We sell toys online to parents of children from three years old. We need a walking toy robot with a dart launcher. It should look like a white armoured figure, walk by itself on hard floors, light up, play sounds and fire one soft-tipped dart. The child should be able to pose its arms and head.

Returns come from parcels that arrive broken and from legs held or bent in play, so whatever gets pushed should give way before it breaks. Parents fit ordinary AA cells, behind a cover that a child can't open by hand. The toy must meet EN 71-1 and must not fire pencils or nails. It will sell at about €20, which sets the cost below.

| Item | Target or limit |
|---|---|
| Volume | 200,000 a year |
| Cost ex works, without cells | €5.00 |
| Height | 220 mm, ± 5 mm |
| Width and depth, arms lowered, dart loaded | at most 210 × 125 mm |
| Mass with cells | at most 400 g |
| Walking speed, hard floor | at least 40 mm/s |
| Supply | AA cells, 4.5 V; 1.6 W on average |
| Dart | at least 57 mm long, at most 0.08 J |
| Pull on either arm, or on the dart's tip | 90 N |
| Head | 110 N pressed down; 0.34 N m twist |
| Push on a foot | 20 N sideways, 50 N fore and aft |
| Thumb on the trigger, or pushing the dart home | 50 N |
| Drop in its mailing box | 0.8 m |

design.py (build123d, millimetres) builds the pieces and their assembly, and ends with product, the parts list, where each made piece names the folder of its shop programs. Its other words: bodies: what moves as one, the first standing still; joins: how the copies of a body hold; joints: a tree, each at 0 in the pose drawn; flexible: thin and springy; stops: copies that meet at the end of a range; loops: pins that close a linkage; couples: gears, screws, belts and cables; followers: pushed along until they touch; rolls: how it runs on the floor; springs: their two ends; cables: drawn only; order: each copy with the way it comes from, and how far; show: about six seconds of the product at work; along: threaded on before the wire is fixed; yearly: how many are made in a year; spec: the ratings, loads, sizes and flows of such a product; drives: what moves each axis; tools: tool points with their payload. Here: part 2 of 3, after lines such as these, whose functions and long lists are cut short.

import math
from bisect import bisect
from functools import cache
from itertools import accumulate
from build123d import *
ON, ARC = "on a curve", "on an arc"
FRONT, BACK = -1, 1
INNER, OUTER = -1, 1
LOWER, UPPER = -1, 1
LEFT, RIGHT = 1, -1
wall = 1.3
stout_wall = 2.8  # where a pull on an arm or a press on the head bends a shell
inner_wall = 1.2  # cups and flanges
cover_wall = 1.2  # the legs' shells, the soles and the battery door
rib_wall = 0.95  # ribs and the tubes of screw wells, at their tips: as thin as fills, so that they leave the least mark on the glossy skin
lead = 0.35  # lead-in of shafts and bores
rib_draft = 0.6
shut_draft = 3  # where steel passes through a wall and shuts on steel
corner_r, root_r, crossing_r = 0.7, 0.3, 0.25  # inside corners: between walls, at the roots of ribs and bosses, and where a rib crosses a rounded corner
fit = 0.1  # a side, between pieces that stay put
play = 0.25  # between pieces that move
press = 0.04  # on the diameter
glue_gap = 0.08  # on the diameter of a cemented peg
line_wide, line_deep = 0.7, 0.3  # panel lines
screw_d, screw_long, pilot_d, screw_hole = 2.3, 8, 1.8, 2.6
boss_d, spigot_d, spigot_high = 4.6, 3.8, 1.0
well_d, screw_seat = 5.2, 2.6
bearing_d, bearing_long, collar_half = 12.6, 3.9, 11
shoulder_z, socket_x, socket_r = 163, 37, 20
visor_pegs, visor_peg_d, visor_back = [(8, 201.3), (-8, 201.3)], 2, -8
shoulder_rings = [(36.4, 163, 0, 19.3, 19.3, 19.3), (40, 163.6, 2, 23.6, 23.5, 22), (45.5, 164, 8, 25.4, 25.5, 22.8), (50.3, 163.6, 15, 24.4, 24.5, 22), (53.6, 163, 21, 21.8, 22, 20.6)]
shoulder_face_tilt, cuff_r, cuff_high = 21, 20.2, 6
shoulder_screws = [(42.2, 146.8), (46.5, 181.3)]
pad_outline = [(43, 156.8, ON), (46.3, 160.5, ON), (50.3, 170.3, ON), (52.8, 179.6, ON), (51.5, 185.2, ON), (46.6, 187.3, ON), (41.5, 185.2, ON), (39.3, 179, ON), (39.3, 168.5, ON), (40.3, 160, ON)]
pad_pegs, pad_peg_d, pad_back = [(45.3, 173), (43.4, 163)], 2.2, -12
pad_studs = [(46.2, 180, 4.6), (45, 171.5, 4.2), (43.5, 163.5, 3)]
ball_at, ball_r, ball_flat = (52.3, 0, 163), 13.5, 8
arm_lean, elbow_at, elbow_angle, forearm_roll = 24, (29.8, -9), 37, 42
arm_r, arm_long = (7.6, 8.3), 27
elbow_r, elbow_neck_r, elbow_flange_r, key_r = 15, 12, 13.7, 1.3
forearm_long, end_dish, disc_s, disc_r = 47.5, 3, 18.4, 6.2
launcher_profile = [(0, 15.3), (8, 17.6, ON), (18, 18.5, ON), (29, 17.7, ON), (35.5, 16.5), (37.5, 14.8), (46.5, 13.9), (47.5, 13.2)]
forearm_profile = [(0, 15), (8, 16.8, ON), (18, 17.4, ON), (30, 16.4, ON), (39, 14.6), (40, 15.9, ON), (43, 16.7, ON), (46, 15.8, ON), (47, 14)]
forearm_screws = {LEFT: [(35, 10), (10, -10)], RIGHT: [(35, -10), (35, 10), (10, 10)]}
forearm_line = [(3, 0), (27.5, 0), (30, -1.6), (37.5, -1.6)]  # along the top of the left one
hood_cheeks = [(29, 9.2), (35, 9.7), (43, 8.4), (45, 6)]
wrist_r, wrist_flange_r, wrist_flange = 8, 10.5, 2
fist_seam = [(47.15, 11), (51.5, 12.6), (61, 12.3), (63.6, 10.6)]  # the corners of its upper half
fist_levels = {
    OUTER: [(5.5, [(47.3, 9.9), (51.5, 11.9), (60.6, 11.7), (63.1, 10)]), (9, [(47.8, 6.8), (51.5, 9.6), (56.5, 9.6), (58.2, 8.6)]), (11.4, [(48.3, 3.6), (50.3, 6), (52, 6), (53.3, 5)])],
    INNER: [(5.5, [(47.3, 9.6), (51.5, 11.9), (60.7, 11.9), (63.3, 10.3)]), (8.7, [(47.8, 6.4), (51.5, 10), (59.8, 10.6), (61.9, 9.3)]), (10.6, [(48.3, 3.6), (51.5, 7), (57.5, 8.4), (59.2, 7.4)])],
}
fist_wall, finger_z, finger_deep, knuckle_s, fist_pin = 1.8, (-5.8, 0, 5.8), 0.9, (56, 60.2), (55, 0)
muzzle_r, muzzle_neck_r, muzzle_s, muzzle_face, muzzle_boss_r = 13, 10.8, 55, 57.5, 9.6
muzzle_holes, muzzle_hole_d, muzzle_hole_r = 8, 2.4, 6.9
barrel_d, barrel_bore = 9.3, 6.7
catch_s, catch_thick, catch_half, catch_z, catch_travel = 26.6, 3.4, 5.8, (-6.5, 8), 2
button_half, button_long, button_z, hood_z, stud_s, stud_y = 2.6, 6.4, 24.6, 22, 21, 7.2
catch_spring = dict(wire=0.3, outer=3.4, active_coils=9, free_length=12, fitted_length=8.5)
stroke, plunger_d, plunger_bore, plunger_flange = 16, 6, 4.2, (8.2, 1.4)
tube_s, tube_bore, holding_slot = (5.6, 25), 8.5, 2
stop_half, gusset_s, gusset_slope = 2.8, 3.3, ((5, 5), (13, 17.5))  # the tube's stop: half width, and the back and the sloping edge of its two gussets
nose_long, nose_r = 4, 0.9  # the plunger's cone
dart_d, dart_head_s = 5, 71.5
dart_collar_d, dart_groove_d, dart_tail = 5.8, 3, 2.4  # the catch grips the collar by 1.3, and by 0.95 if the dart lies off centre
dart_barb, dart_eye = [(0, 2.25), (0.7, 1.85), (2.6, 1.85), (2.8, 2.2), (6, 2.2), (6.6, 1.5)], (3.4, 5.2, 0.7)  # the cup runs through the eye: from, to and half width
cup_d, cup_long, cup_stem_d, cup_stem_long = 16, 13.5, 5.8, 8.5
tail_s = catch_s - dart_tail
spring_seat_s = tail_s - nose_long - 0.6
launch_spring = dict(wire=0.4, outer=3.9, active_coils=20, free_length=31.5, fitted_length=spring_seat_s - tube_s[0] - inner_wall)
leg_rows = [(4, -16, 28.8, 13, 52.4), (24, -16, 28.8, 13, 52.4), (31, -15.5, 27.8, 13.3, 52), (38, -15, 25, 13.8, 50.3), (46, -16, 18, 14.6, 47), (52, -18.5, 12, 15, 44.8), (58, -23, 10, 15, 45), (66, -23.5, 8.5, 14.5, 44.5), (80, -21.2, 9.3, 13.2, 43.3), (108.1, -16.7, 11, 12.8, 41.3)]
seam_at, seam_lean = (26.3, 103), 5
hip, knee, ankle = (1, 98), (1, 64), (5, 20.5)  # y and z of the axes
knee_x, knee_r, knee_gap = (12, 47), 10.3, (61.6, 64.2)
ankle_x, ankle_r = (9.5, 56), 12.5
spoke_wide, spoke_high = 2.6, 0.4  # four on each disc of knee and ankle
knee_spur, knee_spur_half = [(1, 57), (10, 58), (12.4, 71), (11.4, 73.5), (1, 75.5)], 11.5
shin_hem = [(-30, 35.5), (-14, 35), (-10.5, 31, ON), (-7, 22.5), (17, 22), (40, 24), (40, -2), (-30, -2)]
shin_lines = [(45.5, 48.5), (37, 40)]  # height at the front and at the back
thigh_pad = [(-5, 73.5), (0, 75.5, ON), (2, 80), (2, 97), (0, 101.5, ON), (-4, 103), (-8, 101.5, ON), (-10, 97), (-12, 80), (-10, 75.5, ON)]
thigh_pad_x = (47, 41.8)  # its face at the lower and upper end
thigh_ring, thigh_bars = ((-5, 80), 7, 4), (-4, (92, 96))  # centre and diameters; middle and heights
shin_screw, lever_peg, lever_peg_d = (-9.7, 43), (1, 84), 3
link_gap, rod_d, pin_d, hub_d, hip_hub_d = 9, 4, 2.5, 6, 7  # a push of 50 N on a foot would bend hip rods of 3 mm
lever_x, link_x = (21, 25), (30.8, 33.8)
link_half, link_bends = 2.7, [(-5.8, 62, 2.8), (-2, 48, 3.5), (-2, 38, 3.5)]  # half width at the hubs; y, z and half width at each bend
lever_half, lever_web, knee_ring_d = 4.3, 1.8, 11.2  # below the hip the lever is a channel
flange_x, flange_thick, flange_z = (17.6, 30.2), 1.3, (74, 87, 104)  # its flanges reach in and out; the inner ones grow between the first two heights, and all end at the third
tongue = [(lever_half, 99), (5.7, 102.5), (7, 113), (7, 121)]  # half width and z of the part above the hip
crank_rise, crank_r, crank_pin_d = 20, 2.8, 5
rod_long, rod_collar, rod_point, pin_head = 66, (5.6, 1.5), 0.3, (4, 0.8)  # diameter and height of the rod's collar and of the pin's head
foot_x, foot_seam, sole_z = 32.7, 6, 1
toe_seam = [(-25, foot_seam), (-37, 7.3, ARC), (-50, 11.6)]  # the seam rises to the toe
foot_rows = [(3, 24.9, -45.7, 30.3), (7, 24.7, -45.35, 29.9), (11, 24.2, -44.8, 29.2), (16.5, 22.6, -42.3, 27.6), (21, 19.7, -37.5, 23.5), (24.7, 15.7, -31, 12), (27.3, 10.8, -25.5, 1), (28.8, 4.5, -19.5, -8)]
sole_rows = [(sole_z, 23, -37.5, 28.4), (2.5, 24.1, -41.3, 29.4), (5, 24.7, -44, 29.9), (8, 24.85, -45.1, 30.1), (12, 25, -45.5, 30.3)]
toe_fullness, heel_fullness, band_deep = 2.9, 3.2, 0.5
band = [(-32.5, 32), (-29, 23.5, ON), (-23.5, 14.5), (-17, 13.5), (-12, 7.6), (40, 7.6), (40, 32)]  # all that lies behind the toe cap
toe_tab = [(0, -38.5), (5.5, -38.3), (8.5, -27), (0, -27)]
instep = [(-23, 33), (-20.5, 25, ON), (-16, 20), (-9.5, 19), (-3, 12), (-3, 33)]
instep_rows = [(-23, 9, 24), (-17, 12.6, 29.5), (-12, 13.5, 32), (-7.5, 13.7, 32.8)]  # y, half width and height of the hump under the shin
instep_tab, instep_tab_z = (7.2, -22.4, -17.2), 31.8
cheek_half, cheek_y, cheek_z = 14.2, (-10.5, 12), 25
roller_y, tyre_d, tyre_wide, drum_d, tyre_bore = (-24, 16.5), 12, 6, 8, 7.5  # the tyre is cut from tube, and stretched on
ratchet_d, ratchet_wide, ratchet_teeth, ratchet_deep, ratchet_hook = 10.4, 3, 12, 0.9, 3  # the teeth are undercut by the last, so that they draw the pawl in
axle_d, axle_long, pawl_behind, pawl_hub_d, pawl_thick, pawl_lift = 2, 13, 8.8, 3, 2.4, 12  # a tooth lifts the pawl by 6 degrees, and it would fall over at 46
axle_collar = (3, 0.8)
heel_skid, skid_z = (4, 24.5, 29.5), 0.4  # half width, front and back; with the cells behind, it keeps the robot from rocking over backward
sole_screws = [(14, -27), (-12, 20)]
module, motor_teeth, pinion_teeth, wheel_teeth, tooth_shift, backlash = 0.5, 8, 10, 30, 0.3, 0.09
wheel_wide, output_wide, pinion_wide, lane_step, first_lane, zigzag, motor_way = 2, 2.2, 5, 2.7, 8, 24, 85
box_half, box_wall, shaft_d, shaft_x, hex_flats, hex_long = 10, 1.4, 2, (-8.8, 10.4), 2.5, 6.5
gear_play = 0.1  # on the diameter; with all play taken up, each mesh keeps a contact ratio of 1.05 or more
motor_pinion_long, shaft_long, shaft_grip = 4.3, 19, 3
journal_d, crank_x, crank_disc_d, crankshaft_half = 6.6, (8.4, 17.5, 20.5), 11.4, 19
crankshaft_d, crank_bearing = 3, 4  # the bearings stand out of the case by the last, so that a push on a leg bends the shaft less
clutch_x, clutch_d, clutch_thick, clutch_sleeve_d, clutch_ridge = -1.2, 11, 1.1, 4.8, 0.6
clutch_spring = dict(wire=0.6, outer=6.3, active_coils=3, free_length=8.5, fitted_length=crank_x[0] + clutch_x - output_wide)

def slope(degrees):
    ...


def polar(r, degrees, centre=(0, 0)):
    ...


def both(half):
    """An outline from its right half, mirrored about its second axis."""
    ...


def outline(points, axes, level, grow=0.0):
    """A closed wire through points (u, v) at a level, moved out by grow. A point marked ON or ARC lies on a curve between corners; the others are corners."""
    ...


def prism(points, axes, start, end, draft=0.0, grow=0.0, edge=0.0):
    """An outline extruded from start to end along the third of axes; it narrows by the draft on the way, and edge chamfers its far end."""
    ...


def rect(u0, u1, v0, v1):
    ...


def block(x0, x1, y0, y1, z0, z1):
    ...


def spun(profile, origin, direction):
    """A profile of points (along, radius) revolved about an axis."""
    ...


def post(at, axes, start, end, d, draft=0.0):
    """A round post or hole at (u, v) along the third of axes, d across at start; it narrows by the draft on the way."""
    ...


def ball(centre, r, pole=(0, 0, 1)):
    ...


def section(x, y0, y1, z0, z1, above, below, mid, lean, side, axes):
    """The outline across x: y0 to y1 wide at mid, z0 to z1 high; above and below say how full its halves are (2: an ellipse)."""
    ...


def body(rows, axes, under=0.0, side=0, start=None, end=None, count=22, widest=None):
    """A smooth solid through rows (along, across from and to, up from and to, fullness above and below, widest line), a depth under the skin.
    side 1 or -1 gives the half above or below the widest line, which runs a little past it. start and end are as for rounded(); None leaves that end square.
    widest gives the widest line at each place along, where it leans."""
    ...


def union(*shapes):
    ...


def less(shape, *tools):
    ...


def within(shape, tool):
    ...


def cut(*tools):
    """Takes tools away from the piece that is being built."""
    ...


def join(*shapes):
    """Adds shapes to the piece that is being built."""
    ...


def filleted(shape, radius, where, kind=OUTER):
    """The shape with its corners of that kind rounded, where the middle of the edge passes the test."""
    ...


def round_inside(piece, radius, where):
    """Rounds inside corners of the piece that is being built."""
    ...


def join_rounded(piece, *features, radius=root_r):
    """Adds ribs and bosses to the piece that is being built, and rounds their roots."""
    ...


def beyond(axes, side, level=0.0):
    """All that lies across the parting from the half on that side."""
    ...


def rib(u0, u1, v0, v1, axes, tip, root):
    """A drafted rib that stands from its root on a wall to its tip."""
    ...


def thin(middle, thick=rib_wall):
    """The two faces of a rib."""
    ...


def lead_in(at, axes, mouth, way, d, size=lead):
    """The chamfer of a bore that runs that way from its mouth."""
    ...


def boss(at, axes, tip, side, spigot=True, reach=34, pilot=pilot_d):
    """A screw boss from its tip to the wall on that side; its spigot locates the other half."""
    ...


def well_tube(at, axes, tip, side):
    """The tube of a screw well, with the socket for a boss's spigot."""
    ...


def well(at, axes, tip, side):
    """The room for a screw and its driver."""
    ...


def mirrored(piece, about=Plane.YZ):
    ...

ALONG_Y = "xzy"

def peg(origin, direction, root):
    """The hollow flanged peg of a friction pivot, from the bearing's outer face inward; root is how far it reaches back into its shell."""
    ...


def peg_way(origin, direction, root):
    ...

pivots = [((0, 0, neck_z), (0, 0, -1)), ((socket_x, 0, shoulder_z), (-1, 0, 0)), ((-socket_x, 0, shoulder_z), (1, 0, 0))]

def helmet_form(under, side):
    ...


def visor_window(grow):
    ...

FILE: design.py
def make_visor():
    """A shallow cup behind the window, with a flange that sits on two pegs; the back of the helmet holds it there."""
    with BuildPart() as visor:
        join(within(visor_window(-fit), helmet_form(0.5, FRONT)))
        join(prism(both([(0, 197), (11.5, 197), (10.5, 204.3), (0, 204.3)]), ALONG_Y, visor_back + 0.5, visor_back - inner_wall, 2))
        cut(beyond(ALONG_Y, FRONT, visor_back), within(visor_window(-fit - inner_wall), helmet_form(0.5 + wall, FRONT)))
        round_inside(visor, inner_wall / 2, lambda at: at.Z < 197)
        round_inside(visor, root_r, lambda at: at.Z > 197)
        cut(*(post(at, ALONG_Y, 0, -26, visor_peg_d + 2 * fit) for at in visor_pegs))
    return visor.part


# ---------------------------------------------------------------- Arms

ALONG_Z = "xyz"
AXIS = (0, 0, 0), (1, 0, 0)


def way_of(degrees):
    return Vector(math.cos(math.radians(degrees)), math.sin(math.radians(degrees)), 0)


# The upper arm's own frame has its origin in the ball, x down the arm and z square to its seam
arm_plane = Plane(ball_at, x_dir=(math.sin(math.radians(arm_lean)), 0, -math.cos(math.radians(arm_lean))), z_dir=(math.cos(math.radians(arm_lean)), 0, math.sin(math.radians(arm_lean))))
elbow, elbow_way, elbow_up = Vector(*elbow_at, 0), way_of(elbow_angle - 90), way_of(elbow_angle - 180)


def forearm_place(hand):
    """In the upper arm's frame: x along the forearm, z square to its seam."""
    up = elbow_up * math.cos(math.radians(forearm_roll)) + Vector(0, 0, hand * math.sin(math.radians(forearm_roll)))
    return Plane(elbow, x_dir=elbow_way, z_dir=up).location


def arm_place(hand):
    x, z = arm_plane.x_dir, arm_plane.z_dir
    plane = Plane((hand * ball_at[0], *ball_at[1:]), x_dir=(hand * x.X, 0, x.Z), z_dir=(z.X, 0, hand * z.Z))
    return plane.location


def ball_and_tube(under, deep):
    """The ball a depth under its skin, and the tube at a depth of its own."""
    flat = ball_flat - under
    return union(less(ball((0, 0, 0), ball_r - under), block(-20, 20, -20, 20, -20, -flat)), spun([(6, arm_r[0] - 0.3 - deep), (arm_long, arm_r[1] - 0.6 - deep), (arm_long + 3.6 - 0.5 * deep, arm_r[1] - 2.4 - 0.8 * deep, ON), (arm_long + 5.5 - deep, 0)], *AXIS))


@cache
def upper_arm_form(under):
    deep = under * stout_wall / wall
    if under:
        cap = [(-9, 5.2 - 0.4 * deep), (-7.5 + deep, 5.3 - 0.4 * deep), (-7.5 + deep, 6.5 - 0.4 * deep), (-1.2 - 0.5 * under, elbow_neck_r + 0.9 - 1.6 * under), (-0.6, elbow_neck_r - under), (4, elbow_neck_r - under)]
    else:
        cap = [(-7.5, 6.5), (-2.2, elbow_r - 1.3), (-0.8, elbow_r), (-0.3, elbow_r), (-0.1, elbow_neck_r), (wall + 0.15, elbow_neck_r), (wall + 0.25, elbow_flange_r), (2 * wall, elbow_flange_r), (2 * wall + 0.2, 10)]
    return union(ball_and_tube(under, deep), spun(cap, elbow, elbow_way))


@cache
def upper_arm_core(side):
    return union(upper_arm_form(wall / 2), beyond(ALONG_Z, side, side * 0.3))


def upper_arm_half(side):
    """side is that of the left arm: OUTER has the ball's visible dome, INNER the flat that keys it in the shoulder."""
    with BuildPart() as arm:
        join(upper_arm_form(0), spun([(-0.6, key_r), (wall + 0.6, key_r)], elbow + elbow_up * elbow_neck_r, elbow_way))
        cut(upper_arm_form(wall))
        cut(beyond(ALONG_Z, side))
        join(within(boss((0, 0), ALONG_Z, 0, side) if side == OUTER else well_tube((0, 0), ALONG_Z, 0, side), upper_arm_core(side)))
        if side == INNER:
            cut(well((0, 0), ALONG_Z, 0, side))
    return arm.part


@cache
def make_left_upper_arm_outer():
    return upper_arm_half(OUTER)


@cache
def make_left_upper_arm_inner():
    return upper_arm_half(INNER)


def make_right_upper_arm_outer():
    return mirrored(make_left_upper_arm_outer(), Plane.XY)


def make_right_upper_arm_inner():
    return mirrored(make_left_upper_arm_inner(), Plane.XY)


def tilted(degrees):
    return Vector(math.cos(math.radians(degrees)), 0, -math.sin(math.radians(degrees)))


@cache
def shoulder_barrel(under, side):
    """A barrel through rings that fan out from the upright inner face to the slanted outer one."""
    rings = []
    for k, (x, z, tilt, high, front, back) in enumerate(shoulder_rings):
        inward = under * (1.35 if k in (0, len(shoulder_rings) - 1) else 1.05)
        frame = Plane((x, 0, z), x_dir=(0, 1, 0), z_dir=tilted(tilt))
        rings.append(frame.from_local_coords(section(0.25 * (k > 3), inward - high, high - inward, inward - front, back - inward, 2.05, 2.05, -side * (0.7 + 0.2 * under), slope(1.5), side, "zyx")))
    return Solid.make_loft(rings)


@cache
def shoulder_form(under, side):
    r, high = cuff_r - under, cuff_high - under
    cuff = spun([(-3.5, r - 0.6), (2, r), (4.3 - 0.7 * under, r - 1.5 + 0.3 * under, ON), (high - 0.5, r - 4.6 + under), (high + 0.2, 8)], ball_at, tilted(shoulder_face_tilt))
    inner_face = prism(rect(socket_x + 0.3, 90, 120, 210), ALONG_Y, -side * (0.5 + 0.1 * under), side * 32, rib_draft, -under)
    face = shoulder_rings[-1][:2]
    outer_face = prism([(20, 120), polar(45, -90 - shoulder_face_tilt, face), polar(45, 90 - shoulder_face_tilt, face), (20, 210)], ALONG_Y, -side * 2, side * 31, 1, -under)
    return within(union(within(shoulder_barrel(under, side), outer_face), cuff), inner_face)


@cache
def shoulder_core(side):
    return union(shoulder_form(wall / 2, side), beyond(ALONG_Y, side, side * 0.3))


def shoulder_ways():
    """The seat of the upper arm, and the hollow of the peg."""
    return [ball_and_tube(-fit, -fit).moved(arm_plane.location), peg_way(*pivots[1], stout_wall + 0.6)]


def pad_peg_holes():
    return [post(at, ALONG_Y, -16, -30, pad_peg_d + glue_gap) for at in pad_pegs]


def shoulder_half(side):
    with BuildPart() as shoulder:
        join(shoulder_form(0, side), peg(*pivots[1], 1.2))
        cut(shoulder_form(wall, side))
        cut(beyond(ALONG_Y, side))
        round_inside(shoulder, corner_r, lambda at: abs(at.X - socket_x - 0.3 - wall) < 0.3)
        collar = rib(socket_x + 1.2, socket_x + stout_wall, shoulder_z - collar_half, shoulder_z + collar_half, ALONG_Y, 0, side * 27)
        join_rounded(shoulder, within(collar, shoulder_core(side)), radius=corner_r / 2)
        cradle = [rib(socket_x, ball_at[0] - 3.6, *thin(z), ALONG_Y, 0, side * 27) for z in (shoulder_z - 5.5, shoulder_z + 5.5)]
        lower, upper = [(boss if side == FRONT else well_tube)(at, ALONG_Y, 0, side) for at in shoulder_screws]
        join_rounded(shoulder, within(Compound([*cradle, upper] + [lower] * (side == FRONT)), shoulder_core(side)), radius=crossing_r)
        if side == BACK:  # a rib ties the lower well to the wall
            x, z = shoulder_screws[0]
            join(within(Compound([lower, rib(socket_x + 1.2, x - 2.2, z - 2.8, z + 2.8, ALONG_Y, 0.4, 24)]), shoulder_core(side)))
        cut(*shoulder_ways())
        cut(*(pad_peg_holes() if side == FRONT else [well(at, ALONG_Y, 0, side) for at in shoulder_screws]))
    return shoulder.part


@cache
def make_left_shoulder_front():
    return shoulder_half(FRONT)


@cache
def make_left_shoulder_back():
    return shoulder_half(BACK)


def make_right_shoulder_front():
    return mirrored(make_left_shoulder_front())


def make_right_shoulder_back():
    return mirrored(make_left_shoulder_back())


@cache
def pad_core():
    return union(shoulder_barrel(-0.7, FRONT), beyond(ALONG_Y, FRONT, pad_back - 0.25))


@cache
def make_left_pad():
    layer = lambda shape, high: within(shape, shoulder_barrel(-high, FRONT))
    with BuildPart() as pad:
        join(layer(prism(pad_outline, ALONG_Y, pad_back, -31, 1, 0.2), 1.6))
        join(layer(prism(pad_outline, ALONG_Y, pad_back - 0.3, -31, 1, -0.7), 2.2))
        studs = [prism([(x + 0.85 * r, z, ON), (x, z + 0.92 * r, ON), (x - 0.85 * r, z, ON), (x, z - 0.92 * r, ON)], ALONG_Y, pad_back - 0.6, -31, 1) for x, z, r in pad_studs]
        join(layer(Compound(studs), 2.7))
        cut(shoulder_barrel(-fit, FRONT))
        join(within(Compound([spun([(0, pad_peg_d / 2 - 0.3), (0.4, pad_peg_d / 2), (11, pad_peg_d / 2)], (x, -20, z), (0, -1, 0)) for x, z in pad_pegs]), pad_core()))
    return pad.part


def make_right_pad():
    return mirrored(make_left_pad())


def sunk(profile, under):
    """A forearm's profile a depth under its skin, with its two end walls, which are dished for the draft."""
    points = [(s, r - under * 1.03, *on) for s, r, *on in profile]
    (s0, r0), (s1, r1) = points[0], points[-1]
    back = [(s0 + under + (r - elbow_neck_r) * slope(end_dish), r) for r in (7, r0 + 0.3 * under)]
    front = [(s1 - under - (r - 9.5) * slope(end_dish), r) for r in (r1 + 0.4 * under, 6)]
    return [*back, *[p for p in points[1:-1] if p[0] < s1 - under - 0.7], *front]


def hood(under):
    """The raised housing of the release button."""
    plan = prism(rect(17, 44, -7, 7), ALONG_Z, 9, hood_z + 1, 9, -under)
    return within(plan, prism([(10, 8), (50, 8), (50, 13), (34.5, hood_z - 0.4), (24, hood_z), (10, hood_z - 2.5)], "xzy", -10, 10, grow=-under))


@cache
def forearm_form(under, hand, side):
    form = spun(sunk(launcher_profile if hand == RIGHT else forearm_profile, under), *AXIS)
    return union(form, hood(under)) if (hand, side) == (RIGHT, UPPER) else form


@cache
def forearm_core(hand, side):
    return union(forearm_form(wall / 2, hand, side), beyond(ALONG_Z, side, side * 0.3))


def key_notch(s, y, z):
    r = key_r + fit
    return prism([(y - r, -1), (y + r, -1), (y + r, z), (y, z + r, ARC), (y - r, z)], "yzx", s - 2.6, s + 2.6)


def forearm_ways(hand, side):
    """The half holes at elbow and wrist, with the notches for their keys."""
    ways = [spun([(-2, elbow_neck_r + fit), (3, elbow_neck_r + fit)], *AXIS), spun([(43.5, r := (muzzle_neck_r if hand == RIGHT else wrist_r) + fit), (50, r)], *AXIS)]
    if side == UPPER:
        z, y = polar(elbow_neck_r, -hand * forearm_roll)
        ways += [key_notch(0, y, z), key_notch(forearm_long - 1, 0, r)]
    return ways


def button_slot():
    return prism(rect(catch_s + catch_thick - button_long, catch_s + catch_thick, -button_half, button_half), ALONG_Z, hood_z + 1, -1, -rib_draft, play - 0.03)


def launcher_ribs(side):
    """Stop and cradle of the launcher tube, the plunger's stop, and the barrel's cradle. Two gussets brace the tube's stop against a dart that is pushed home."""
    across = lambda s0, s1, half: rib(s0, s1, -half, half, ALONG_Z, 0, side * 24)
    seat = lambda s, r: spun([(s - 2, r), (s + 2, r)], *AXIS)
    (top_s, top_z), (toe_s, toe_z) = gusset_slope
    over_slope = prism([(top_s, -side), (top_s, side * top_z), (toe_s, side * toe_z), (toe_s + 1, side * toe_z), (toe_s + 1, -side)], ALONG_Y, -9, 9)
    gussets = [less(rib(gusset_s, toe_s, *thin(way * stop_half), ALONG_Z, 0, side * 24), over_slope) for way in (LEFT, RIGHT)]
    ribs = [union(across(tube_s[0] - 1.25, tube_s[0] - 0.15, stop_half), *gussets), less(across(*thin(16), 7.6), seat(16, tube_bore / 2 + 1.5))]
    return ribs + [less(across(tube_s[1] + 0.1, catch_s - 0.35, 17.3), seat(tube_s[1], plunger_d / 2 + play)), less(across(*thin(34), 8.6), seat(34, barrel_d / 2 + 0.2), *(post(at, ALONG_Z, -30, 30, boss_d - 0.4) for at in forearm_screws[RIGHT][:2]))]


def catch_guides(side):
    """Two ribs beside the button's stem, or the cup of its spring."""
    if side == UPPER:
        return [rib(catch_s - 1, catch_s + catch_thick + 0.6, way * (button_half + 0.4), way * (button_half + 1.6), ALONG_Z, catch_z[1], 24) for way in (LEFT, RIGHT)]
    top, floor = catch_z[0] - catch_travel, catch_z[0] - catch_spring["fitted_length"]
    return [less(post((catch_middle, 0), ALONG_Z, top, -22, 6.2, -rib_draft), post((catch_middle, 0), ALONG_Z, floor, top + 1, catch_spring["outer"] + 0.2, -1))]


def forearm_half(hand, side):
    profile = launcher_profile if hand == RIGHT else forearm_profile
    r = max(p[1] for p in profile)
    disc = [(r - 4, disc_r + 0.3), (r + 0.6, disc_r - 0.3), (r + 1, disc_r - 0.8), (r + 1.1, disc_r - 1.9), (r + 1.6, disc_r - 2.3), (r + 1.8, 2, ON), (r + 1.9, 0)]  # its middle is raised, so that it leaves the mould
    strap = [(disc_s + 5, -3.2), (29, -3.2), (30.5, -1.8), (36, -1.8), (36, 1.8), (30.5, 1.8), (29, 3.2), (disc_s + 5, 3.2)]  # it runs forward from the outer disc
    with BuildPart() as forearm:
        join(forearm_form(0, hand, side))
        join(*(spun(disc, (disc_s, 0, 0), (0, way, 0)) for way in (LEFT, RIGHT)))
        join(within(prism(strap, ALONG_Y, hand * 10, hand * 22), forearm_form(-0.8, hand, LOWER)))
        if (hand, side) == (LEFT, UPPER):
            line = [(s, y - line_wide / 2) for s, y in forearm_line] + [(s, y + line_wide / 2) for s, y in forearm_line[::-1]]
            cut(less(prism(line, ALONG_Z, 13, 20, -1), forearm_form(line_deep, hand, side)))
        if (hand, side) == (RIGHT, UPPER):
            join(within(prism(hood_cheeks + [(s, -y) for s, y in hood_cheeks[::-1]], ALONG_Z, 9, 22, 3), forearm_form(-0.7, hand, LOWER)))
            join(within(prism(rect(3, 19, -4, 4), ALONG_Z, 12, 24, 5), forearm_form(-1.3, hand, LOWER)))
            join(*(spun([(0, 3.3), (4.6, 3), (5.7, 2.1, ON), (6.2, 0)], (stud_s, way * stud_y, 13.6), (0, 0, 1)) for way in (LEFT, RIGHT)))
        if (hand, side) == (RIGHT, LOWER):  # a hatch is engraved underneath
            cut(less(less(prism(rect(20, 32, -6, 6), ALONG_Z, -10, -22), prism(rect(20, 32, -6, 6), ALONG_Z, -9, -23, grow=-line_wide)), forearm_form(line_deep, hand, side)))
        cut(forearm_form(wall, hand, side))
        if (hand, side) == (RIGHT, UPPER):
            cut(*(post((stud_s, way * stud_y), ALONG_Z, 12, 18.2, 3.6, 3) for way in (LEFT, RIGHT)))
        cut(beyond(ALONG_Z, side))
        inside = [(boss if side == UPPER else well_tube)(at, ALONG_Z, 0, side) for at in forearm_screws[hand]]
        rooted = lambda *features: within(Compound(features), forearm_core(hand, side))
        if hand == RIGHT:
            (*front_screws, rear_screw), (*ribs, cradle) = inside, launcher_ribs(side)
            join_rounded(forearm, rooted(*ribs, rear_screw))
            if side == LOWER:
                join_rounded(forearm, rooted(*front_screws))
            else:
                join(rooted(*front_screws))
            join_rounded(forearm, rooted(cradle), radius=crossing_r)
            join(rooted(*catch_guides(side)))
        else:
            join(rooted(*inside))
        cut(*forearm_ways(hand, side))
        if holes := forearm_holes(hand, side):
            cut(*holes)
    return forearm.part


def forearm_holes(hand, side):
    return [well(at, ALONG_Z, 0, side) for at in forearm_screws[hand]] if side == LOWER else [button_slot()] * (hand == RIGHT)


def make_forearm_upper():
    return forearm_half(LEFT, UPPER)


def make_forearm_lower():
    return forearm_half(LEFT, LOWER)


def make_launcher_upper():
    return forearm_half(RIGHT, UPPER)


def make_launcher_lower():
    return forearm_half(RIGHT, LOWER)


@cache
def fist_form(under, side):
    """A faceted fist through outlines that shrink from the seam to the back of the hand, or to the curled fingers."""
    levels = [(-0.3 - 0.1 * under, fist_seam), *fist_levels[side]]
    wires = [outline(half + [(s, -z) for s, z in half[::-1]], ALONG_Y, side * (y - sink * under), -inward * under) for (y, half), sink, inward in zip(levels, (0, 0.45, 0.8, 1), (1, 0.95, 0.75, 0.6))]
    return Solid.make_loft(wires, ruled=True)


@cache
def fist_core(side):
    return union(fist_form(1.4, side), beyond(ALONG_Y, side, side * 0.3))


def wrist_way():
    return spun([(41, wrist_r - wall), (50, wrist_r - wall)], *AXIS)


def fist_half(side):
    flange = forearm_profile[-1][0] - wall - 0.15
    with BuildPart() as fist:
        join(fist_form(0, side))
        lines = [prism(rect(knuckle_s[0] - 2.5 * (side == INNER), 70, z - 0.45, z + 0.45), ALONG_Y, -2 * side, side * 16, -1.5) for z in finger_z]
        lines += [prism(rect(s - 0.4, s + 0.4, -16, 16), ALONG_Y, -2.5 * side, side * 17, -1.5) for s in (knuckle_s if side == INNER else knuckle_s[:1])]
        cut(less(union(*lines), fist_form(finger_deep, side)))
        if side == INNER:
            thumb = [(49.5, 3.5), (53.5, 3), (55.5, -1.5), (58.6, -1), (58, 5), (54.5, 9.3), (50.5, 8)]
            join(prism(thumb, ALONG_Y, -7.6, -12.2, 5, edge=0.6))
        join(spun([(flange - wrist_flange, 5), (flange - wrist_flange + 0.3, wrist_flange_r), (flange - 0.1, wrist_flange_r), (flange, wrist_r), (48.3, wrist_r)], *AXIS), spun([(flange - 0.5, key_r), (48, key_r)], (0, 0, wrist_r), (1, 0, 0)))
        cut(fist_form(fist_wall, side))
        cut(beyond(ALONG_Y, side), wrist_way())
        stem = post(fist_pin, ALONG_Y, 0, side * 15, boss_d if side == OUTER else 3.6, -rib_draft)
        pin = less(stem, post(fist_pin, ALONG_Y, -1, 16, 2.4 + 2 * glue_gap, rib_draft)) if side == OUTER else union(stem, spun([(-1, 1.2), (3.6, 1.2), (4, 0.9)], (fist_pin[0], 0, fist_pin[1]), (0, 1, 0)))
        join(within(pin, fist_core(side)))
    return fist.part


def make_fist_back():
    return fist_half(OUTER)


def make_fist_palm():
    return fist_half(INNER)


# ---------------------------------------------------------------- Launcher and dart, each along its own z

barrel_s = catch_s + catch_thick + 0.2
muzzle_flange_s = forearm_long - wall - 0.25

def revolved(points):
    """A closed profile of points (radius, height) turned about z, as a feature of the piece that is being built."""
    add(Solid.revolve(Face(outline(points, "xzy", 0)), 360, Axis.Z))


def make_muzzle():
    bore_in, bore_out, inside = barrel_bore / 2, barrel_bore / 2 - 0.27, muzzle_neck_r - inner_wall - 0.1
    outside = [(bore_in + 0.3, barrel_s), (barrel_d / 2, barrel_s), (barrel_d / 2 + 0.25, muzzle_s - 0.3), (inside - 0.2, muzzle_s - 0.3 - 1.4), (inside, muzzle_flange_s - 1.4), (muzzle_neck_r + 1.4, muzzle_flange_s - 1.4), (muzzle_neck_r + 1.4, muzzle_flange_s), (muzzle_neck_r, muzzle_flange_s + 0.05)]
    outside += [(muzzle_neck_r, forearm_long + fit), (muzzle_r, forearm_long + 0.15), (muzzle_r - 0.8, muzzle_s - 0.6), (muzzle_r - 1.4, muzzle_s), (muzzle_boss_r, muzzle_s), (muzzle_boss_r - 0.2, muzzle_face - 0.7), (4.8, muzzle_face - 0.7), (4.5, muzzle_face), (bore_out + 0.4, muzzle_face), (bore_out, muzzle_face - 0.4), (bore_in, barrel_s + 0.3)]
    with BuildPart() as muzzle:
        revolved(outside)
        join(post((0, muzzle_neck_r), ALONG_Z, muzzle_flange_s - 0.5, forearm_long + 0.6, 2 * key_r))
        with Locations((0, 0, muzzle_face - 0.7)):
            with PolarLocations(muzzle_hole_r, muzzle_holes, 180 / muzzle_holes):
                Cylinder(1.9, 0.6, align=(Align.CENTER, Align.CENTER, Align.MIN))
        with Locations((0, 0, muzzle_face)):
            with PolarLocations(muzzle_hole_r, muzzle_holes, 180 / muzzle_holes):
                Hole(muzzle_hole_d / 2, 1.6)
    return muzzle.part


plunger_stop = tube_s[1] + 0.1 - stroke  # the front of its flange when cocked


def holding_notch():
    """A pin in it holds the plunger back while muzzle and catch are laid in."""
    return prism(rect(-holding_slot / 2, holding_slot / 2, tube_bore / 2 - 0.3, tube_bore), ALONG_Z, plunger_stop + holding_slot, tube_s[0] - 1, -shut_draft)


def make_launcher_tube():
    (start, end), r = tube_s, tube_bore / 2
    floor, pin = start + inner_wall, spring_seat_s - 1.5
    with BuildPart() as tube:
        revolved([(0, start), (r + 1.2, start), (r + 1.45, end), (r + 0.5, end), (r + 0.2, end - 0.3), (r, floor), (1.35, floor), (1.15, pin - 0.5), (0.8, pin), (0, pin)])
        cut(holding_notch())
    return tube.part


def make_plunger():
    """Its nose is a cone of 26 degrees that wedges the catch down, so that only the dart's collar cocks the launcher: a nail or a stick is not latched."""
    (flange_d, flange), r, stop = plunger_flange, plunger_d / 2, plunger_stop
    with BuildPart() as plunger:
        revolved([(0, tail_s), (nose_r, tail_s), (r - 0.15, tail_s - nose_long), (r, stop), (flange_d / 2, stop), (flange_d / 2, stop - flange), (plunger_bore / 2 + 0.1, stop - flange), (plunger_bore / 2 - 0.05, spring_seat_s), (1.1, spring_seat_s), (0.4, spring_seat_s + 2.2), (0, spring_seat_s + 2.2)])
    return plunger.part


catch_middle = catch_s + catch_thick / 2
catch_window_r = plunger_d / 2 + play + 0.3  # pressed home, it clears the dart's collar by 0.3 wherever that lies
catch_lip = catch_window_r - catch_travel + 0.05  # how far under the dart's axis its edge stands


def make_catch():
    """The release button and its catch, in the forearm's frame: the dart passes through its window, whose lower edge stands in the dart's groove."""
    (low, high), front, r = catch_z, catch_s + catch_thick, catch_window_r
    crown = [(button_half, button_z - 1), (button_half - 1, button_z), (0, button_z)]
    shape = both([(0, low), (catch_half, low), (catch_half, high), (button_half, high), *crown])
    with BuildPart() as catch:
        join(*(prism(shape, "yzx", catch_middle, end, rib_draft) for end in (catch_s, front)))
        join(prism(both([(0, button_z - 1.5), (button_half - 1.4, button_z - 1.5), (button_half - 1.4, hood_z - 1), (button_half, hood_z - 1), *crown]), "yzx", catch_s + 0.5, front - button_long, rib_draft, -0.05))
        join(post((catch_middle, 0), ALONG_Z, low + 0.3, low - 2, 2.2, 6))  # centres the spring
        cut(spun([(catch_s - 1, r + 0.03), (catch_middle, r), (front + 0.1, r + 0.9)], (0, 0, r - catch_lip), (1, 0, 0)))
    return catch.part


def make_dart_shaft():
    """Along x, as it lies loaded in the launcher; the catch stands in the groove at its tail."""
    r, collar, groove_end = dart_d / 2, dart_collar_d / 2, catch_s + catch_thick + 0.3
    with BuildPart() as shaft:
        join(spun([(tail_s, collar - 0.9), (tail_s + 1.1, collar), (catch_s, collar), (catch_s, dart_groove_d / 2), (groove_end, dart_groove_d / 2), (groove_end + 1, r), (dart_head_s - 2, r), (dart_head_s - 2, r + 0.2), (dart_head_s - 0.9, r + 0.2), (dart_head_s - 0.9, dart_barb[0][1]), *((dart_head_s + s, r) for s, r in dart_barb)], *AXIS))
        cut(*(prism(rect(dart_head_s + dart_eye[0], dart_head_s + dart_eye[1], -dart_eye[2], dart_eye[2]), ALONG_Z, 0, z * 3, -1) for z in (LOWER, UPPER)))
        for y in (LEFT, RIGHT):  # four flutes keep the walls even
            for z in (LOWER, UPPER):
                cut(prism(rect(groove_end + 2.5, dart_head_s - 3, *sorted((y * 0.7, y * 4))), ALONG_Z, z * 0.7, z * 4, -2))
    return shaft.part


def dart_insert():
    """The shaft, in the cup's frame."""
    return make_dart_shaft().moved(Plane((dart_head_s, 0, 0), x_dir=(0, 1, 0), z_dir=(1, 0, 0)).location.inverse())


def make_dart_cup():
    r, stem = cup_stem_d / 2, cup_stem_long
    with BuildPart() as cup:
        revolved([(0, 0), (r, 0), (r + 0.05, stem), (5.4, stem + 1.7, ON), (cup_d / 2, cup_long - 0.5), (cup_d / 2 - 0.5, cup_long), (4.4, stem + 2.3, ON), (0, stem + 1.2)])
        cut(dart_insert())
    return cup.part


def coil(spring):
    with BuildPart() as tube:
        with BuildSketch():
            Circle(spring["outer"] / 2)
            Circle(spring["outer"] / 2 - spring["wire"], mode=Mode.SUBTRACT)
        extrude(amount=spring["fitted_length"])
    return tube.part


def make_launch_spring():
    return coil(launch_spring)


def make_catch_spring():
    return coil(catch_spring)


# ---------------------------------------------------------------- Legs and feet

ALONG_X = "yzx"
link_hip, link_ankle = (hip[0] - link_gap, hip[1]), (ankle[0] - link_gap, ankle[1])
crank_at = (hip[0], hip[1] + crank_rise)
web_x = lever_x[0] + lever_web
hub_half = cheek_half - wall - 0.55
lever_hubs = [(hip, box_half + play, rod_long / 2 - 0.5), (ankle, foot_x - hub_half, foot_x + hub_half)]
link_hubs = [(link_hip, box_half + play, link_x[1]), (link_ankle, foot_x - hub_half, foot_x + hub_half)]


def seam(z):
    """Where the two shells of the left leg meet."""
    return seam_at[0] + (seam_at[1] - z) * slope(seam_lean)


def past_seam(side, shift=0.0):
    return prism([(seam(-60) + side * shift, -60), (seam(170) + side * shift, 170), (30 - side * 90, 170), (30 - side * 90, -60)], ALONG_Y, -90, 90)


@cache
def leg_skin(under, side):
    return body([(*row, 2.7, 2.7, seam(row[0])) for row in leg_rows], "zyx", under, side, end=(15, 2.1, 0.12), count=34, widest=seam)


def thigh_face(under):
    (x0, x1), (z0, z1) = thigh_pad_x, (thigh_pad[0][1], thigh_pad[5][1])
    return prism([(20, z0 - 9), (x0 + (x0 - x1) * 9 / (z1 - z0), z0 - 9), (x1, z1), (x1 - 3, z1 + 3), (20, z1 + 3)], ALONG_Y, -30, 30, grow=-under)


leg_discs = [(knee, knee_r, knee_x, 7, 4.6), (ankle, ankle_r + 0.3, ankle_x, 9, 6.8)]  # centre, radius, ends, and the radii of the flat and of the dish


def leg_bulges(under, side):
    """The knee's barrel with the spur behind it, the ankle's disc and, outside, the thigh's pad."""
    bulges = [prism(knee_spur, ALONG_X, seam(knee[1]) - side * (1.5 + 0.1 * under), seam(knee[1]) + side * (knee_spur_half - under), 5, -under)]
    for (y, z), r, ends, flat, dish in leg_discs:
        long = abs(ends[side > 0] - seam(z))
        profile = [(-0.4 - 0.1 * under, r - under), (long - 2.6 - 0.5 * under, r - 0.7 - under), (long - under, flat - 0.5 * under)]
        profile += [(long - under - 0.3, 3)] if under else [(long, dish + 0.4), (long - 0.45, dish), (long - 0.45, dish - 0.8), (long - 0.1, dish - 2.2, ON), (long, 0)]
        bulges.append(spun(profile, (seam(z), y, z), (side, 0, 0)))
    if side == OUTER:
        bulges.append(within(prism(thigh_pad, ALONG_X, 33 + under, 48, 14, 2.4 - under), thigh_face(under)))
    return bulges


def leg_reliefs(side):
    """Four spokes on each disc and, outside, the ring and the two bars on the thigh's pad."""
    reliefs = []
    for (y, z), r, ends, flat, dish in leg_discs:
        end, half = ends[side > 0], spoke_wide / 2
        cone = spun([(-2.9, r - 1.1), (spoke_high - 2.2, r - 1.15), (spoke_high, flat), (spoke_high, dish + 0.6)], (end, y, z), (side, 0, 0))
        spoke = within(prism(rect(y + dish + 0.7, y + r, z - half, z + half), ALONG_X, end - side * 2.8, end + side, 3), cone)
        reliefs += [spoke.rotate(Axis((0, y, z), (1, 0, 0)), 90 * k) for k in range(4)]
    if side == OUTER:
        (at, outside, inside), (y, heights) = thigh_ring, thigh_bars
        marks = [less(post(at, ALONG_X, 43, 49, outside, 2), post(at, ALONG_X, 42, 50, inside, -2)), *(prism(rect(y - 3.5, y + 3.5, z - 0.7, z + 0.7), ALONG_X, 41, 46, 2) for z in heights)]
        reliefs.append(within(Compound(marks), thigh_face(-spoke_high)))
    return reliefs


@cache
def leg_form(under, side):
    return union(leg_skin(under, side), *leg_bulges(under, side))


@cache
def leg_core(side):
    return union(leg_form(cover_wall / 2, side), past_seam(side, 0.3))


def leg_gaps(side):
    """The gap across the knee and, on the inner side, the way for the hubs at the hip."""
    low, high = knee_gap
    gap = prism([(-32, low), (knee[0] - knee_r - 0.8, low + 0.7), (knee[0] - knee_r - 0.8, high + 0.2), (-32, high)], ALONG_X, seam(low) - side * 2, seam(low) + side * 20, -1, -0.15)
    if side == OUTER:
        return [gap]
    hip_way = prism([(-12, 92.6), (5.6, 92.6), (5.6, 99), (7.5, 104), (7.5, 112), (-15, 112), (-15, 102), (-12, 99)], ALONG_X, 28, 8, -1)
    return [gap, hip_way]


def leg_wells(side):
    return [well(at, ALONG_X, seam(at[1]), side) for at in (knee, shin_screw) if side == INNER]


def leg_half(side):
    with BuildPart() as leg:
        join(leg_skin(0, side))
        lines = [prism([(-30, front - 1), (35, back), (35, back + line_wide), (-30, front - 1 + line_wide)], ALONG_X, 32 - side * 3, 32 + side * 24, -0.6) for front, back in shin_lines]
        cut(less(Compound(lines), leg_skin(line_deep, side)))
        cut(prism(shin_hem, ALONG_X, 33 - side * 3, 33 + side * 25, -1))
        join(*leg_bulges(0, side))
        join(*leg_reliefs(side))
        cut(leg_form(cover_wall, side))
        cut(past_seam(side))
        inside = [(boss if side == OUTER else well_tube)(at, ALONG_X, seam(at[1]), side) for at in (knee, shin_screw)]
        if side == INNER:  # a peg passes through the lever, which is held between its shoulder and the outer shell's socket
            inside += [spun([(0, lever_peg_d / 2 - 0.4), (0.4, lever_peg_d / 2), (6, lever_peg_d / 2), (6, 2.1), (18, 2.25)], (lever_x[0] + 6, *lever_peg), (-1, 0, 0))]
        else:
            inside += [less(post(lever_peg, ALONG_X, web_x, 50, lever_peg_d + 2, -rib_draft), post(lever_peg, ALONG_X, web_x - 1, 51, lever_peg_d + fit + 0.1, rib_draft))]
        tip, bore = (lever_x[0] - fit, well_d + 0.6) if side == INNER else (flange_x[1] + fit, pilot_d + 1)  # a rib across the knee's screw bears on the lever's ring
        inside += [less(rib(*thin(knee[0]), knee[1] - knee_ring_d / 2, knee[1] + knee_ring_d / 2, ALONG_X, tip, tip + side * 20), post(knee, ALONG_X, 0, 60, bore))]
        if side == OUTER:
            join_rounded(leg, within(Compound(inside), leg_core(side)), radius=crossing_r)
        else:
            join(within(Compound(inside), leg_core(side)))
        cut(*leg_gaps(side), *leg_wells(side))
    return leg.part


@cache
def make_left_leg_outer():
    return leg_half(OUTER)


@cache
def make_left_leg_inner():
    return leg_half(INNER)


def make_right_leg_outer():
    return mirrored(make_left_leg_outer())


def make_right_leg_inner():
    return mirrored(make_left_leg_inner())


def hub(at, x0, x1, plate):
    """A bearing hub from x0 to x1, drafted from the plate that it stands on."""
    r = (hip_hub_d if at in (hip, link_hip) else hub_d) / 2
    profile = [(x0, r - 0.3), (x0 + 0.3, r), (plate[0] + 0.5, r + 0.25), *([(x1 - 0.3, r), (x1, r - 0.3)] if x1 > plate[1] else [(x1, r + 0.25)])]
    return spun(profile, (0, *at), (1, 0, 0))


def rod_hole(at, x0, x1):
    """Two core pins meet in the middle of the hub."""
    r, middle = (rod_d if at in (hip, link_hip) else pin_d) / 2 + 0.07, (x0 + x1) / 2
    flare = (middle - x0 - 0.5) * slope(rib_draft)
    return spun([(x0 - 0.1, r + flare + 0.6), (x0 + 0.5, r + flare), (middle, r), (x1 - 0.5, r + flare), (x1 + 0.1, r + flare + 0.6)], (0, *at), (1, 0, 0))


def lever_flanges():
    """Two flanges run from the hip through a deep ring at the knee to the ankle, and take a push on the leg from the side."""
    (y, z), (inner, outer), (start, full, end), root = hip, flange_x, flange_z, lever_x[0] + 0.6
    spine = [(y, end), knee, ankle]
    taper = prism([(root, ankle[1] - 1), (web_x + 2, ankle[1] - 1), (outer, ankle[1] + 16), (outer, z + 1), (lever_x[1] - 0.5, end - 0.5), (root, end - 0.5)], ALONG_Y, y - 9, y + 12)
    inward = prism([(root, start), (inner, full), (inner, z + 1), (root, end - 0.5)], ALONG_Y, y - 9, y + 9)
    ribs = [post(knee, ALONG_X, outer, root, knee_ring_d - 0.2, -rib_draft)]
    for way in (FRONT, BACK):
        faces = way * (lever_half - 0.2), way * (lever_half - 0.2 - flange_thick)
        strip = [(u + faces[0], v) for u, v in spine] + [(u + faces[1], v) for u, v in spine[::-1]]
        ribs += [within(prism(strip, ALONG_X, outer + 1, root - 0.1, -rib_draft), taper), within(prism(strip, ALONG_X, inner - 1, root + 0.1, -rib_draft), inward)]
    return ribs + [rib(y - lever_half + 0.9, y + lever_half - 0.9, z - 3, z - 1.6, ALONG_X, tip, root) for tip in (inner + 0.2, outer - 0.2)]  # webs that tie the flanges to the hub


@cache
def make_left_lever():
    """It swings on the hip rod and carries the leg's shells; the crank's pin runs in the slot at its top. It bears 20 N sideways and 50 N fore and aft on the foot."""
    y, (head, head_z) = hip[0], tongue[-1]
    top = [(y + half, z) for half, z in tongue] + [(y, head_z + head - 1, ARC)] + [(y - half, z) for half, z in tongue[::-1]]
    with BuildPart() as lever:
        with BuildSketch(Plane.YZ.offset(lever_x[0])):
            Polygon((y - lever_half, hip[1]), (knee[0] - lever_half, knee[1]), (ankle[0] - lever_half, ankle[1]), (ankle[0] + lever_half, ankle[1]), (knee[0] + lever_half, knee[1]), (y + lever_half, hip[1]), align=None)
            with Locations(knee):
                Circle(knee_ring_d / 2 + 0.1)
            with Locations(ankle):
                Circle(lever_half - 0.3)
            with Locations(lever_peg):
                Circle(lever_peg_d / 2 + 0.05, mode=Mode.SUBTRACT)
        extrude(amount=lever_web)
        join(prism([*top, (y - lever_half, hip[1] - 4), (y + lever_half, hip[1] - 4)], ALONG_X, *lever_x, rib_draft))
        join(*(hub(*bearing, lever_x) for bearing in lever_hubs), *lever_flanges())
        middle = lambda z: knee[0] + (ankle[0] - knee[0]) * max(knee[1] - z, 0) / (knee[1] - ankle[1])
        in_channel = lambda at: abs(at.Y - middle(at.Z)) < lever_half - flange_thick and ankle[1] < at.Z < hip[1] - 4.5
        round_inside(lever, corner_r, lambda at: in_channel(at) and abs(at.X - web_x) < fit and at.Z < knee[1])
        round_inside(lever, root_r, lambda at: in_channel(at) and lever_x[0] - fit < at.X < web_x + fit and at.Z > knee[1])  # the shells' peg and socket stand between these flanges
        with BuildSketch(Plane.YZ.offset(lever_x[0])):
            with Locations(crank_at):
                SlotCenterToCenter(2 * crank_r + 0.4, crank_pin_d + play - 0.05, 90)
        extrude(amount=lever_x[1] - lever_x[0], taper=-rib_draft, mode=Mode.SUBTRACT)
        cut(post(knee, ALONG_X, lever_x[0] - 1, flange_x[1] + 1, well_d + 2 * rib_wall + 0.4, -rib_draft), *(rod_hole(*bearing) for bearing in lever_hubs))
    return lever.part


@cache
def make_left_link():
    """With the lever it makes a parallelogram that keeps the foot level. It bends round the well of the shin's screw, and is widest there."""
    way = [(*link_hip, link_half), *link_bends, (*link_ankle, link_half)]
    with BuildPart() as link:
        with BuildSketch(Plane.YZ.offset(link_x[0])):
            Polygon(*[(y - half, z) for y, z, half in way], *[(y + half, z) for y, z, half in way[::-1]], align=None)
        extrude(amount=link_x[1] - link_x[0], dir=(1, 0, 0))
        join(*(hub(*bearing, link_x) for bearing in link_hubs))
        cut(*(rod_hole(*bearing) for bearing in link_hubs))
    return link.part


def make_right_lever():
    return mirrored(make_left_lever())


def make_right_link():
    return mirrored(make_left_link())


def stacked(rows, under, count):
    return body([(z, -w, w, toe, heel, heel_fullness, toe_fullness, (toe + heel) / 2) for z, w, toe, heel in rows], "zxy", under, count=count)


@cache
def foot_skin(under):
    return stacked(foot_rows, under, 30)


def ankle_notches(under):
    y, z, r = *ankle, ankle_r + 1
    points = [(y - r - 3.5, z + 12), (y - r, z - 3), polar(r, 225, ankle) + (ON,), (y, z - r, ON), polar(r, 315, ankle) + (ON,), (y + r, z - 3), (y + r + 2, z + 12)]
    return [within(prism(points, ALONG_X, 0, way * 30, grow=under), prism([(way * (cheek_half - 1 - under), 2), (way * 31, 2), (way * 31, 40), (way * (cheek_half - 1.6 - under), 40)], ALONG_Y, -30, 30)) for way in (LEFT, RIGHT)]


def cheeks(under, top):
    """The open box in which lever and link are pinned."""
    (front, back), half = cheek_y, cheek_half
    lower = prism(rect(-half, half, front, back + 8), ALONG_Z, foot_seam + 0.5 - under, 16, rib_draft, 0.15 - under)
    return lower, prism(rect(-half, half, front, back), ALONG_Z, 15, top, rib_draft, -under)


def hump(under):
    rows = [(y + under * (1, 0.4, 0.2, 0.5)[k], -w, w, 0, high, 3.6, 3.6, 10) for k, (y, w, high) in enumerate(instep_rows)]
    return body(rows, "yxz", under, UPPER, count=8)


def past_foot_seam(side, shift=0.0):
    line = [(60, foot_seam), *toe_seam, (-70, toe_seam[-1][1])]
    return prism([*((y, z + side * shift, *on) for y, z, *on in line), (-70, -side * 60), (60, -side * 60)], ALONG_X, -50, 50)


def foot_room(under, top):
    deep = min(under, wall)
    return union(less(foot_skin(under), *ankle_notches(deep)), hump(deep), *cheeks(deep, top))


@cache
def foot_core():
    return union(foot_room(1.3, cheek_z - 0.5), instep_pocket(), past_foot_seam(UPPER, 0.3))


roller_ribs = [(-tyre_wide / 2 - 1.4, -tyre_wide / 2 - 0.4), (tyre_wide / 2 + ratchet_wide + 0.4, tyre_wide / 2 + ratchet_wide + 1.4)]


def bearing_ribs(y, root):
    """The two ribs that hold half of the bearings of a roller and of its pawl; the rear ones run into the heel's wall."""
    end = y + pawl_behind + 2.6 if y == roller_y[0] else foot_rows[0][3] - 0.8
    bores = [post((at, foot_seam), ALONG_X, -20, 20, axle_d + 0.2) for at in (y, y + pawl_behind)]
    return [less(rib(*x, y - 3, end, ALONG_Z, foot_seam, root), *bores) for x in roller_ribs]


def on_ratchet(r, degrees):
    """A point about the roller's axis, in the pawl's frame."""
    return polar(r, degrees, (-pawl_behind, 0))


tooth_step = 360 / ratchet_teeth
pawl_back = [on_ratchet(ratchet_d / 2 + 2, tooth_step + 12), on_ratchet(ratchet_d / 2 + 0.5, 2 * tooth_step - 3.5)]


def pawl_stop(y):
    """A rib between the bearing ribs meets the middle of the pawl's back, so that the pawl falls onto its ratchet again however the toy has lain."""
    middle = sum(map(Vector, pawl_back), Vector()) / 2
    u, v, _ = middle.rotate(Axis.Z, -pawl_lift) + (y + pawl_behind, foot_seam)
    return rib(roller_ribs[0][0] + 0.4, roller_ribs[1][1] - 0.4, u, u + rib_wall, ALONG_Z, v, 33)


def pin_holes(way):
    return [post(at, ALONG_X, way * (hub_half - 0.5), way * 45, pin_d - press) for at in (ankle, link_ankle)]


def instep_pocket():
    half, front, back = instep_tab
    return prism(rect(-half, half, front, back), ALONG_Z, 22, instep_tab_z - wall, 2, -wall - 0.3)


@cache
def make_foot():
    side_view = lambda points: prism(points, ALONG_X, -30, 30)
    half, tab_front, tab_back = instep_tab
    with BuildPart() as foot:
        join(foot_skin(0))
        cut(less(union(side_view(band), prism(both(toe_tab), ALONG_Z, 17, 35, -2)), foot_skin(band_deep)))
        cut(less(prism(instep, ALONG_X, -31, 31), foot_skin(band_deep + 0.4)))
        cut(*ankle_notches(0))
        join(*cheeks(0, cheek_z), hump(0), prism(rect(-half, half, tab_front, tab_back), ALONG_Z, 25.5, instep_tab_z, 5, edge=0.7))
        cut(union(foot_room(wall + band_deep, cheek_z + 9), instep_pocket()))
        cut(past_foot_seam(UPPER))
        round_inside(foot, corner_r, lambda at: abs(abs(at.X) - cheek_half) < 0.3 and at.Z < 10)
        join_rounded(foot, within(Compound([plate for y in roller_y for plate in bearing_ribs(y, 33)] + [boss(at, ALONG_Z, foot_seam, UPPER) for at in sole_screws]), foot_core()))
        join(within(Compound([pawl_stop(y) for y in roller_y]), foot_core()))
        cut(*pin_holes(LEFT), *pin_holes(RIGHT))
    return foot.part


def sole_room(under):
    shares = ((1, 0.3), (0.7, 0.8), (0.3, 1), (0.1, 1), (0.5, 1))  # of the depth: upward, and inward
    return stacked([(z + up * under, w - inward * under, toe + 1.1 * inward * under, heel - inward * under) for (z, w, toe, heel), (up, inward) in zip(sole_rows, shares)], 0, 8)


@cache
def sole_core():
    return union(sole_room(cover_wall / 2), past_foot_seam(LOWER, 0.3))


def sole_holes():
    wheels = [prism(rect(roller_ribs[0][1] + 0.15, roller_ribs[1][0] - 0.15, y - 5.4, y + 5.4), ALONG_Z, sole_z + wall + 0.2, 0, -1) for y in roller_y]
    return wheels + [well(at, ALONG_Z, foot_seam, LOWER) for at in sole_screws]


@cache
def make_sole():
    with BuildPart() as sole:
        half, front, back = heel_skid
        join(sole_room(0), prism([(-half, front), (half, front), (half, back - 2), (0, back, ARC), (-half, back - 2)], ALONG_Z, skid_z, 4.2, -2))
        cut(filleted(sole_room(cover_wall), corner_r, lambda at: at.Z < foot_seam))
        cut(past_foot_seam(LOWER))
        join_rounded(sole, within(Compound([plate for y in roller_y for plate in bearing_ribs(y, sole_z)]), sole_core()))
        join_rounded(sole, *(less(well_tube(at, ALONG_Z, foot_seam, LOWER), beyond(ALONG_Z, UPPER, sole_z + 1)) for at in sole_screws))
        cut(*sole_holes())
    return sole.part


def make_roller():
    """Along its own z, which lies along x in the foot."""
    teeth = [point for k in range(ratchet_teeth) for point in (polar(ratchet_d / 2 - ratchet_deep, 360 * k / ratchet_teeth + ratchet_hook), polar(ratchet_d / 2, 360 * k / ratchet_teeth), polar(ratchet_d / 2, 360 * k / ratchet_teeth + 7))]
    with BuildPart() as roller:
        with BuildSketch(Plane.XY.offset(tyre_wide / 2)):
            Polygon(*teeth, align=None)
        extrude(amount=ratchet_wide)
        Cylinder(drum_d / 2, tyre_wide)
        chamfer(roller.edges().sort_by(Axis.Z)[0], 0.4)
        Cylinder((axle_d - press) / 2, 4 * tyre_wide, mode=Mode.SUBTRACT)
        cut(post((0, 0), ALONG_Z, tyre_wide / 2 + ratchet_wide - axle_collar[1], tyre_wide + ratchet_wide, axle_collar[0] + 2 * fit, -1))
    return roller.part


def make_pawl():
    """It lies on the roller's ratchet by its weight, so that the foot can only roll forward. Its origin is in its pivot."""
    step, inner, outer = tooth_step, ratchet_d / 2 - ratchet_deep, ratchet_d / 2
    (back, left), (right, front) = roller_ribs
    r, face = pawl_hub_d / 2, right - 0.25
    with BuildPart() as pawl:
        with BuildSketch(Plane.XY.offset(face)):
            Polygon(on_ratchet(inner + 0.1, 2 * step + ratchet_hook - 1.5), on_ratchet(outer + 0.3, step + 7), polar(r - 0.2, 215), polar(r - 0.2, 45), *pawl_back, align=None)
        extrude(amount=pawl_thick, dir=(0, 0, -1))
        revolved([(0, back), (axle_d / 2 - 0.25, back), (axle_d / 2, back + 0.25), (axle_d / 2, left + 0.25), (r - 0.12, left + 0.25), (r, face - pawl_thick), (r, face), (axle_d / 2, face), (axle_d / 2, front - 0.25), (axle_d / 2 - 0.25, front), (0, front)])
    return pawl.part


def make_tyre():
    with BuildPart() as tyre:
        Cylinder(tyre_d / 2, tyre_wide)
        Cylinder(tyre_bore / 2, tyre_wide, mode=Mode.SUBTRACT)
    return tyre.part


def pointed(d, z):
    """The end of a rod's profile, from the axis outward."""
    return [(0, z), (d / 2 - rod_point, z), (d / 2, z - math.copysign(rod_point, z))]


def rod_profile(d, long, collar=None, top=0.0):
    """Pointed at both ends; a collar (diameter, height) lies under top."""
    ring = [(d / 2, top - collar[1]), (collar[0] / 2, top - collar[1]), (collar[0] / 2, top), (d / 2, top)] if collar else []
    return [*pointed(d, -long / 2), *ring, *pointed(d, long / 2)[::-1]]


pin_top = cheek_half + pin_head[1]
ankle_pin_profile = [*pointed(pin_d, -cheek_half - rod_point), (pin_d / 2, cheek_half), (pin_head[0] / 2, cheek_half), (pin_head[0] / 2, pin_top - rod_point), (pin_head[0] / 2 - rod_point, pin_top), (0, pin_top)]
ankle_pin_knurl = (cheek_half - wall, cheek_half - rod_point)
hip_rod_profile = rod_profile(rod_d, rod_long - 1, rod_collar, rod_collar[1] / 2)
axle_profile, axle_knurl = rod_profile(axle_d, axle_long, axle_collar, (tyre_wide + ratchet_wide) / 2), (-tyre_wide / 2, tyre_wide / 2)


def make_roller_axle():
    """Its knurl bites into the roller, and its collar stops it there."""
    with BuildPart() as axle:
        revolved(axle_profile)
    return axle.part


def make_ankle_pin():
    """The knurl under its head bites into the foot's outer cheek."""
    with BuildPart() as pin:
        revolved(ankle_pin_profile)
    return pin.part


def make_hip_rod():
    """Its collar is shut in between the gearbox's halves."""
    with BuildPart() as rod:
        revolved(hip_rod_profile)
    return rod.part


# ---------------------------------------------------------------- Gearbox

gear_gap, motor_gap = module * (pinion_teeth + wheel_teeth) / 2, module * (motor_teeth + wheel_teeth) / 2
gear_ways = [90 + zigzag, 90 - zigzag, 90 + zigzag]  # from the crank up
gear_at = list(accumulate(gear_ways, lambda at, way: polar(gear_gap, way, at), initial=crank_at))[1:]
motor_at = polar(motor_gap, motor_way, gear_at[-1])
gear_x = [first_lane - lane_step * k for k in (2, 1, 0)]  # each wheel's outer face
knurl_half = crankshaft_half - hex_long
wheel_r = module * (wheel_teeth / 2 + 1 - tooth_shift)


def teeth(count, shift):
    """The outline of an involute gear of 20 degrees, with a tooth on its x axis."""
    pitch, angle = module * count / 2, math.radians(20)
    base, root, tip = pitch * math.cos(angle), pitch + module * (shift - 1.25), pitch + module * (shift + (1 if count >= pinion_teeth else 0.9))
    involute = lambda a: math.tan(a) - a
    half = lambda r: math.degrees((math.pi / 2 + 2 * shift * math.tan(angle) - backlash / module / 2) / count + involute(angle) - involute(math.acos(min(base / r, 1))))
    low = max(base, root + 0.02)
    flank = [(root, ()), *([(low, ())] if low > root + 0.05 else []), ((low + tip) / 2, (ON,)), (tip, ())]
    points = []
    for k in range(count):
        points += [polar(r, 360 * k / count - half(r)) + on for r, on in flank] + [polar(r, 360 * k / count + half(r)) + on for r, on in flank[::-1]]
    return Face(outline(points, ALONG_Z, 0))


pinion_floor = 0.8


def make_motor_pinion():
    """It is pressed on until the shaft meets the floor of its bore."""
    with BuildPart() as pinion:
        extrude(teeth(motor_teeth, tooth_shift), motor_pinion_long)
        cut(post((0, 0), ALONG_Z, pinion_floor, 10, shaft_d - press), lead_in((0, 0), ALONG_Z, motor_pinion_long, LOWER, shaft_d - press, 0.2))
    return pinion.part


def make_compound_gear():
    long, bore = wheel_wide + pinion_wide, shaft_d + gear_play
    with BuildPart() as gear:
        extrude(teeth(wheel_teeth, -tooth_shift), wheel_wide)
        extrude(teeth(pinion_teeth, tooth_shift), long)
        Cylinder(bore / 2, 20, mode=Mode.SUBTRACT)
        cut(lead_in((0, 0), ALONG_Z, 0, UPPER, bore), lead_in((0, 0), ALONG_Z, long, LOWER, bore))
    return gear.part


def clutch_ridges(grow):
    """Four ridges with flanks of 45 degrees, on the plane z = 0."""
    high = clutch_ridge + grow
    ridge = prism([(-high - 0.6, -0.3), (high + 0.6, -0.3), (0.3, high), (-0.3, high)], "yzx", clutch_sleeve_d / 2 - 0.5, clutch_d / 2 - 0.3 + 2 * grow)
    return [ridge.rotate(Axis.Z, 90 * k) for k in range(4)]


def make_output_gear():
    with BuildPart() as gear:
        extrude(teeth(wheel_teeth, -tooth_shift), output_wide)
        Cylinder((clutch_sleeve_d + gear_play) / 2, 10, mode=Mode.SUBTRACT)
        cut(*clutch_ridges(0.03))
    return gear.part


def hexagon(flats):
    return [polar(flats / math.sqrt(3), 60 * k) for k in range(6)]


def make_clutch_plate():
    """The spring presses the output gear onto its ridges; they slip if the legs are held."""
    long = crank_x[0] + clutch_x - fit
    with BuildPart() as plate:
        r = clutch_sleeve_d / 2
        revolved([(0, -clutch_thick), (clutch_d / 2, -clutch_thick), (clutch_d / 2, 0), (r, 0), (r, output_wide + clutch_ridge), (r - 0.05, long - lead), (r - lead, long), (0, long)])
        join(*clutch_ridges(0))
        cut(post((0, 0), ALONG_Z, -2, long + 1, crankshaft_d - press))
    return plate.part


def make_clutch_spring():
    return coil(clutch_spring)
